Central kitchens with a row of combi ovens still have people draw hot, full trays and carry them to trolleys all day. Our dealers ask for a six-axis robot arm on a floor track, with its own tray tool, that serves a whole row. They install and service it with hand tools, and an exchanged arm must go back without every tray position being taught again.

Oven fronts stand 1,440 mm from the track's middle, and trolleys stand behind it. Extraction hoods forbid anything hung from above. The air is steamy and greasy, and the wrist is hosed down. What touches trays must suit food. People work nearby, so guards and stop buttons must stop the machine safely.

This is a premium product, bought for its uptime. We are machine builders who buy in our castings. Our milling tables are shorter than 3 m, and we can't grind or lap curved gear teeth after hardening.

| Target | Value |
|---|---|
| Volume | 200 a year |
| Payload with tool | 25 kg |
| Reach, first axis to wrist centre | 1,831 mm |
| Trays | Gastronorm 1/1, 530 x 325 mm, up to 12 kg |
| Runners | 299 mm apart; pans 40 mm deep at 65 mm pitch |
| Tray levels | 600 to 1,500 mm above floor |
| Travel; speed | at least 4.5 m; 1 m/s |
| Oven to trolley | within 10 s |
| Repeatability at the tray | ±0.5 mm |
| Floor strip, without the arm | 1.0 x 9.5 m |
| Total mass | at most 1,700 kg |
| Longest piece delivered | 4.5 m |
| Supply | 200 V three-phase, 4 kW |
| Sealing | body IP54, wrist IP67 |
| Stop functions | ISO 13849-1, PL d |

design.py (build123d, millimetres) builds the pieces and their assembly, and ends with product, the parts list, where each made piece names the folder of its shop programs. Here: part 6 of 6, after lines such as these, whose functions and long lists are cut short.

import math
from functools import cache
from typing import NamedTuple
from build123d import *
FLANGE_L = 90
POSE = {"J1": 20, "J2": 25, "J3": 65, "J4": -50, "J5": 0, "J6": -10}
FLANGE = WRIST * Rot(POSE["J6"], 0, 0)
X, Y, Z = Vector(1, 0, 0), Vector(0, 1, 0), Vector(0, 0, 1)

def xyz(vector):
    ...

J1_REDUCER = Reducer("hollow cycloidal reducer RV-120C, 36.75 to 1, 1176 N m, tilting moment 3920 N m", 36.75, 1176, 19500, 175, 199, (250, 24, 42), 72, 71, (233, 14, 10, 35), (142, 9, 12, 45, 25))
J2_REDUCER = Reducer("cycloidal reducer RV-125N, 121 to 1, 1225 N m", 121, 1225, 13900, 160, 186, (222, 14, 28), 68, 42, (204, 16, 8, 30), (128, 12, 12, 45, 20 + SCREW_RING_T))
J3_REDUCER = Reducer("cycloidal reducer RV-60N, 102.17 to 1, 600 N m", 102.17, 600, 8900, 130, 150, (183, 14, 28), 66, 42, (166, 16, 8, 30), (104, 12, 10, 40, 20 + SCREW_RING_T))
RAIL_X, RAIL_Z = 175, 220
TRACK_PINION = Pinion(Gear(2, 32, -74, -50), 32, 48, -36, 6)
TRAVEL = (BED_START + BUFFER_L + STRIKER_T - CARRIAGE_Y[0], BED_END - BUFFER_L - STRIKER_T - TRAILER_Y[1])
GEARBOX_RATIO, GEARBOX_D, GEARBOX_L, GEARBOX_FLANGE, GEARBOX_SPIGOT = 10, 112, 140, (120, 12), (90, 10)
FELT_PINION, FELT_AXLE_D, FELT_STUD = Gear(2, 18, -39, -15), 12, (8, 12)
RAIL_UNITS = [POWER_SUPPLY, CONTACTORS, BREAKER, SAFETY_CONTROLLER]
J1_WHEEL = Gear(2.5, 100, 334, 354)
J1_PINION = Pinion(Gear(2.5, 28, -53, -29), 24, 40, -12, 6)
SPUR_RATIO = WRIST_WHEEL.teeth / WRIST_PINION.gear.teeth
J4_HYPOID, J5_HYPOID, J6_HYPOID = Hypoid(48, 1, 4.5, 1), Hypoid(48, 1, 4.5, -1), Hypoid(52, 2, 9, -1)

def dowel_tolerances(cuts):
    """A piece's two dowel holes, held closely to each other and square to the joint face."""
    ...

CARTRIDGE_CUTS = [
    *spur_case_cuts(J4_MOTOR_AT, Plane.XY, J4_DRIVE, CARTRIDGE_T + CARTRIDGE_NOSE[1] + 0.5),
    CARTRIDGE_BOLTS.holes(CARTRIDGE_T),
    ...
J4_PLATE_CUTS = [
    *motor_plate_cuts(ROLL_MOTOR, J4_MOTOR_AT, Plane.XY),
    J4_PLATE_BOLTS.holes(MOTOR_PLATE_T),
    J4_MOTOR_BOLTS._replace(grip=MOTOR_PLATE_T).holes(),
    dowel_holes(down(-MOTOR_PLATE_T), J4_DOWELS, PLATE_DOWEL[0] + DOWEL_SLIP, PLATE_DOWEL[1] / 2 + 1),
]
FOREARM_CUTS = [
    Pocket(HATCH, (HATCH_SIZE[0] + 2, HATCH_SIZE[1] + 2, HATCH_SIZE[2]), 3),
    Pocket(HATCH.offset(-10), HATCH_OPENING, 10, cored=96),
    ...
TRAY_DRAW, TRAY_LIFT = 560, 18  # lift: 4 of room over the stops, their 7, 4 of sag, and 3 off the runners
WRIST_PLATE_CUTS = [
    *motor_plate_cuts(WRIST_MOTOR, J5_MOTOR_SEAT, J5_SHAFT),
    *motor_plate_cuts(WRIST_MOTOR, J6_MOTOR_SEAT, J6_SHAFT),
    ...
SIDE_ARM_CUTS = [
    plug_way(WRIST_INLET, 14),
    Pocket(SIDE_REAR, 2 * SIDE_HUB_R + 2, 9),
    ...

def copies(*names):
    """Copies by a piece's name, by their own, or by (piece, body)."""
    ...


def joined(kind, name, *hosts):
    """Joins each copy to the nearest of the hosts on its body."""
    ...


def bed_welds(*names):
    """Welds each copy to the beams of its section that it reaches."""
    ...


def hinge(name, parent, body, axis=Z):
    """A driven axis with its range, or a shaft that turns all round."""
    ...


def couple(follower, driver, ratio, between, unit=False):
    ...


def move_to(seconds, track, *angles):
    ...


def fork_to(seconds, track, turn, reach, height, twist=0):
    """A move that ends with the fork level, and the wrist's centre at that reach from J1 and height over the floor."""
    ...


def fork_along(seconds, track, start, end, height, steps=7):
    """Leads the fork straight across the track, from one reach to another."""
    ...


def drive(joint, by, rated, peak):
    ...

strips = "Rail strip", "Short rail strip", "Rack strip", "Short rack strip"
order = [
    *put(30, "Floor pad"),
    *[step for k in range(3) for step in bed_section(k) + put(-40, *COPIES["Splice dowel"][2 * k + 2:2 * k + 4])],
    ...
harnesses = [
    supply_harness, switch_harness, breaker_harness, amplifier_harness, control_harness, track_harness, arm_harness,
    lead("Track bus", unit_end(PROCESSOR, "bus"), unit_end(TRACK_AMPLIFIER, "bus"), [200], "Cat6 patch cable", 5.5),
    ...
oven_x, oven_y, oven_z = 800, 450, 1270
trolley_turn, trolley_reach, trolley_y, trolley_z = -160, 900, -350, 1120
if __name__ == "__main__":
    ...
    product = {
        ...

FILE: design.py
        # Screws and spindle nuts are set with thread locker, and motor plates, hatch and connector box with liquid gasket; neither is listed
        "joins": [
            *bed_welds(*strips, "Rib", "Splice plate", "Foot", "Gusset", "Outrigger"),
            *joined("weld", "Ledge", "Rack strip"),
            *joined("weld", "Short ledge", "Short rack strip"),
            *joined("weld", "Gusset", "Foot"),
            *joined("weld", "Near panel", "Cabinet floor"),
            *joined("weld", "Far panel", "Cabinet floor"),
            *joined("press", "Hood nut", "Near panel", "Far panel"),
            *joined("press", "Panel nut", "Far panel"),
            *joined("press", "Outlet nut", "Cabinet hood"),
            *joined("glue", "Panel seal", "Near panel", "Far panel"),
            *joined("glue", "Floor seal", "Cabinet floor"),
            *joined("glue", "Service gasket", "Far panel"),
            *joined("glue", "Elbow gasket", "Elbow"),
            *joined("glue", "Rating plate", "Base"),
            *joined("glue", "Serial plate", "Base"),
            *joined("press", "Arm plug", "Lower arm"),
            *joined("press", "Clip nut", "Cable stand", "Roll bracket"),
            *[join for unit in RAIL_UNITS for join in joined("snap", unit.name, "DIN rail")],
            *joined("press", "Splice dowel", "Splice plate"),
            *joined("press", "Base dowel", "Adapter plate"),
            *joined("press", "Base diamond pin", "Adapter plate"),
            *joined("press", "J4 plate dowel", "J4 cartridge"),
            *joined("press", "Wrist dowel", "Side arm"),
            *joined("press", "Fork dowel", "Tool flange"),
            *joined("press", "Flange gear", "Tool flange"),
            *joined("weld", "Tray peg", "Tray fork"),
            *joined("weld", "Tray cheek", "Tray fork"),
            *joined("glue", "Liner", "Forearm"),
            *joined("press", "J1 bearing inner", "J1 wheel"),
            *joined("press", "J4 bearing inner", "J4 spindle"),
            *joined("press", "Wrist bearing inner-1", "J5 hub"),
            *joined("press", "J6 hypoid ring", "Cross shaft"),
            *joined("press", "Nose bearing inner", "J4 drive shaft", "J5 drive shaft", "J6 drive shaft"),
            *joined("press", "Nose bearing outer", "J4 cartridge", "Side arm"),
            *joined("press", "Tail bearing inner", "J4 drive shaft", "J5 drive shaft", "J6 drive shaft"),
            *joined("press", "Cross bearing outer", "J5 hub"),
            *joined("press", "J1 seal", "Turret"),
            *joined("press", "J4 seal", "J4 retainer"),
            *joined("press", "Wrist seal", "Wrist retainer"),
            *joined("press", "Tail seal", "J4 cover", "Wrist body"),
        ],
        "joints": [
            {"name": "track", "type": "slide", "on": "bed", "moves": "carriage", "at": [0, 0, RAIL_Z], "axis": [0, 1, 0], "range": list(TRAVEL)},
            hinge("J1", "carriage", "turret"),
            hinge("J2", "turret", "lower arm", Y),
            hinge("J3", "lower arm", "elbow", Y),
            hinge("J4", "elbow", "forearm", X),
            hinge("J5", "forearm", "wrist", Y),
            hinge("J6", "wrist", "flange", X),
            *[hinge(shaft, "carriage", shaft) for shaft in ("track pinion", "track rotor", "felt pinion")],
            *[hinge(shaft, "turret", shaft) for shaft in ("J1 wheel", "J1 rotor", "J2 rotor")],
            *[hinge(shaft, "elbow", shaft) for shaft in ("J3 rotor", "J4 shaft", "J4 rotor")],
            *[hinge(shaft, "forearm", shaft) for shaft in ("J5 shaft", "J5 rotor", "J6 shaft", "J6 rotor")],
            hinge("cross shaft", "wrist", "cross shaft"),
        ],
        # J1's hard stop lies one degree past its range, and is met only in a fault.
        "stops": [
            {"joint": "track", "at": TRAVEL[0], "between": ["Striker-1", "Buffer-1"]},
            {"joint": "track", "at": TRAVEL[1], "between": ["Striker-3", "Buffer-3"]},
        ],
        "couples": [
            couple("track pinion", "track", 360 / (math.pi * TRACK_PINION.gear.pitch_d), ["Track pinion", "Rack"]),
            couple("track rotor", "track pinion", GEARBOX_RATIO, ["Gearbox input", "Gearbox output"], unit=True),
            couple("felt pinion", "track pinion", -TRACK_PINION.gear.teeth / FELT_PINION.teeth, ["Felt pinion", "Track pinion"]),
            couple("J1 wheel", "J1", -J1_REDUCER.ratio, ["J1 sun gear", "J1 reducer carrier"], unit=True),
            couple("J1 rotor", "J1 wheel", -J1_WHEEL.teeth / J1_PINION.gear.teeth, ["J1 pinion", "J1 wheel"]),
            couple("J2 rotor", "J2", J2_REDUCER.ratio, ["J2 sun gear", "J2 reducer carrier"], unit=True),
            couple("J3 rotor", "J3", -J3_REDUCER.ratio, ["J3 sun gear", "J3 reducer carrier"], unit=True),
            couple("J4 shaft", "J4", -J4_HYPOID.ratio, ["J4 drive shaft", "J4 hypoid ring"]),
            couple("J4 rotor", "J4 shaft", -SPUR_RATIO, ["Motor pinion-1", "J4 drive shaft"]),
            couple("J5 shaft", "J5", -J5_HYPOID.ratio, ["J5 drive shaft", "J5 hypoid ring"]),
            couple("J5 rotor", "J5 shaft", -SPUR_RATIO, ["Motor pinion-2", "J5 drive shaft"]),
            couple("cross shaft", "J6", -1, ["Cross shaft", "Flange gear"]),
            # J6's shaft also turns with J5, and the controller cancels that; it follows the cross shaft alone
            couple("J6 shaft", "cross shaft", -J6_HYPOID.ratio, ["J6 drive shaft", "J6 hypoid ring"]),
            couple("J6 rotor", "J6 shaft", -SPUR_RATIO, ["Motor pinion-3", "J6 drive shaft"]),
        ],
        # Rated: the motor's torque through its gearing, less friction, or the reducer's rating if that is lower. Peak: the amplifier's limit, set to what gears and bearings bear.
        # Even at a friction of 0.1 the hypoids pass 47% (J6: 62%), and the other gears, bearings and seals 96% (J6: 93%): J4 has 81 N m, J5 65 and J6 45.
        "drives": [
            drive("track", ["Main stator-1", "Main rotor-1"], 3300, 5000),
            drive("J1", ["Main stator-2", "Main rotor-2"], J1_REDUCER.rated, 2400),
            drive("J2", ["J2 stator-1", "J2 rotor-1"], J2_REDUCER.rated, 3000),
            drive("J3", ["J3 stator-1", "J3 rotor-1"], 520, 1200),
            drive("J4", ["J4 stator-1", "J4 rotor-1"], 70, 130),
            drive("J5", ["Wrist stator-1", "Wrist rotor-1"], 65, 130),
            drive("J6", ["Wrist stator-2", "Wrist rotor-2"], 42, 80) | {"with": "J5"},
        ],
        # The payload counts the fork's 3.5 kg. A tray of 15 kg, 348 from J6, asks 59 of J5's 65 N m with the fork; a brim-full 65 pan weighs 10.5 kg.
        "tools": [{"on": "Tool flange-1", "at": xyz((FLANGE * Pos(FLANGE_L, 0, 0)).position), "payload_kg": 25}],
        "tolerances": {
            "J4 cartridge": dowel_tolerances(CARTRIDGE_CUTS),
            "J4 motor plate": dowel_tolerances(J4_PLATE_CUTS),
            "Forearm": dowel_tolerances(FOREARM_CUTS),
            "Wrist motor plate": dowel_tolerances(WRIST_PLATE_CUTS),
            "Side arm": dowel_tolerances(SIDE_ARM_CUTS),
        },
        "harnesses": harnesses,
        "order": order,
        # The fork slides under a tray in an oven, lifts it off the runners, draws it out, carries it round, runs it along the track into a trolley, and parks.
        "show": [
            fork_to(1.1, oven_y, 0, oven_x, oven_z),
            *fork_along(0.84, oven_y, oven_x, oven_x + TRAY_DRAW, oven_z),
            fork_to(0.3, oven_y, 0, oven_x + TRAY_DRAW, oven_z + TRAY_LIFT),
            *fork_along(1.05, oven_y, oven_x + TRAY_DRAW, oven_x, oven_z + TRAY_LIFT),
            *[
                fork_to(seconds, trolley_y + draw, trolley_turn, trolley_reach, trolley_z + lift, trolley_turn + 90)
                for seconds, draw, lift in ((2.5, TRAY_DRAW, TRAY_LIFT), (1, 0, TRAY_LIFT), (0.3, 0, 0), (0.9, TRAY_DRAW, 0))
            ],
            move_to(1.4, 0, *POSE.values()),
        ],
        "spec": {"grams": 1450000, "volts": 200, "watts": 4000},
        "stands": False,
        # The anchors grip in the concrete, and are drawn from the floor up
        "mounted": copies("Floor pad", "Anchor"),
    }
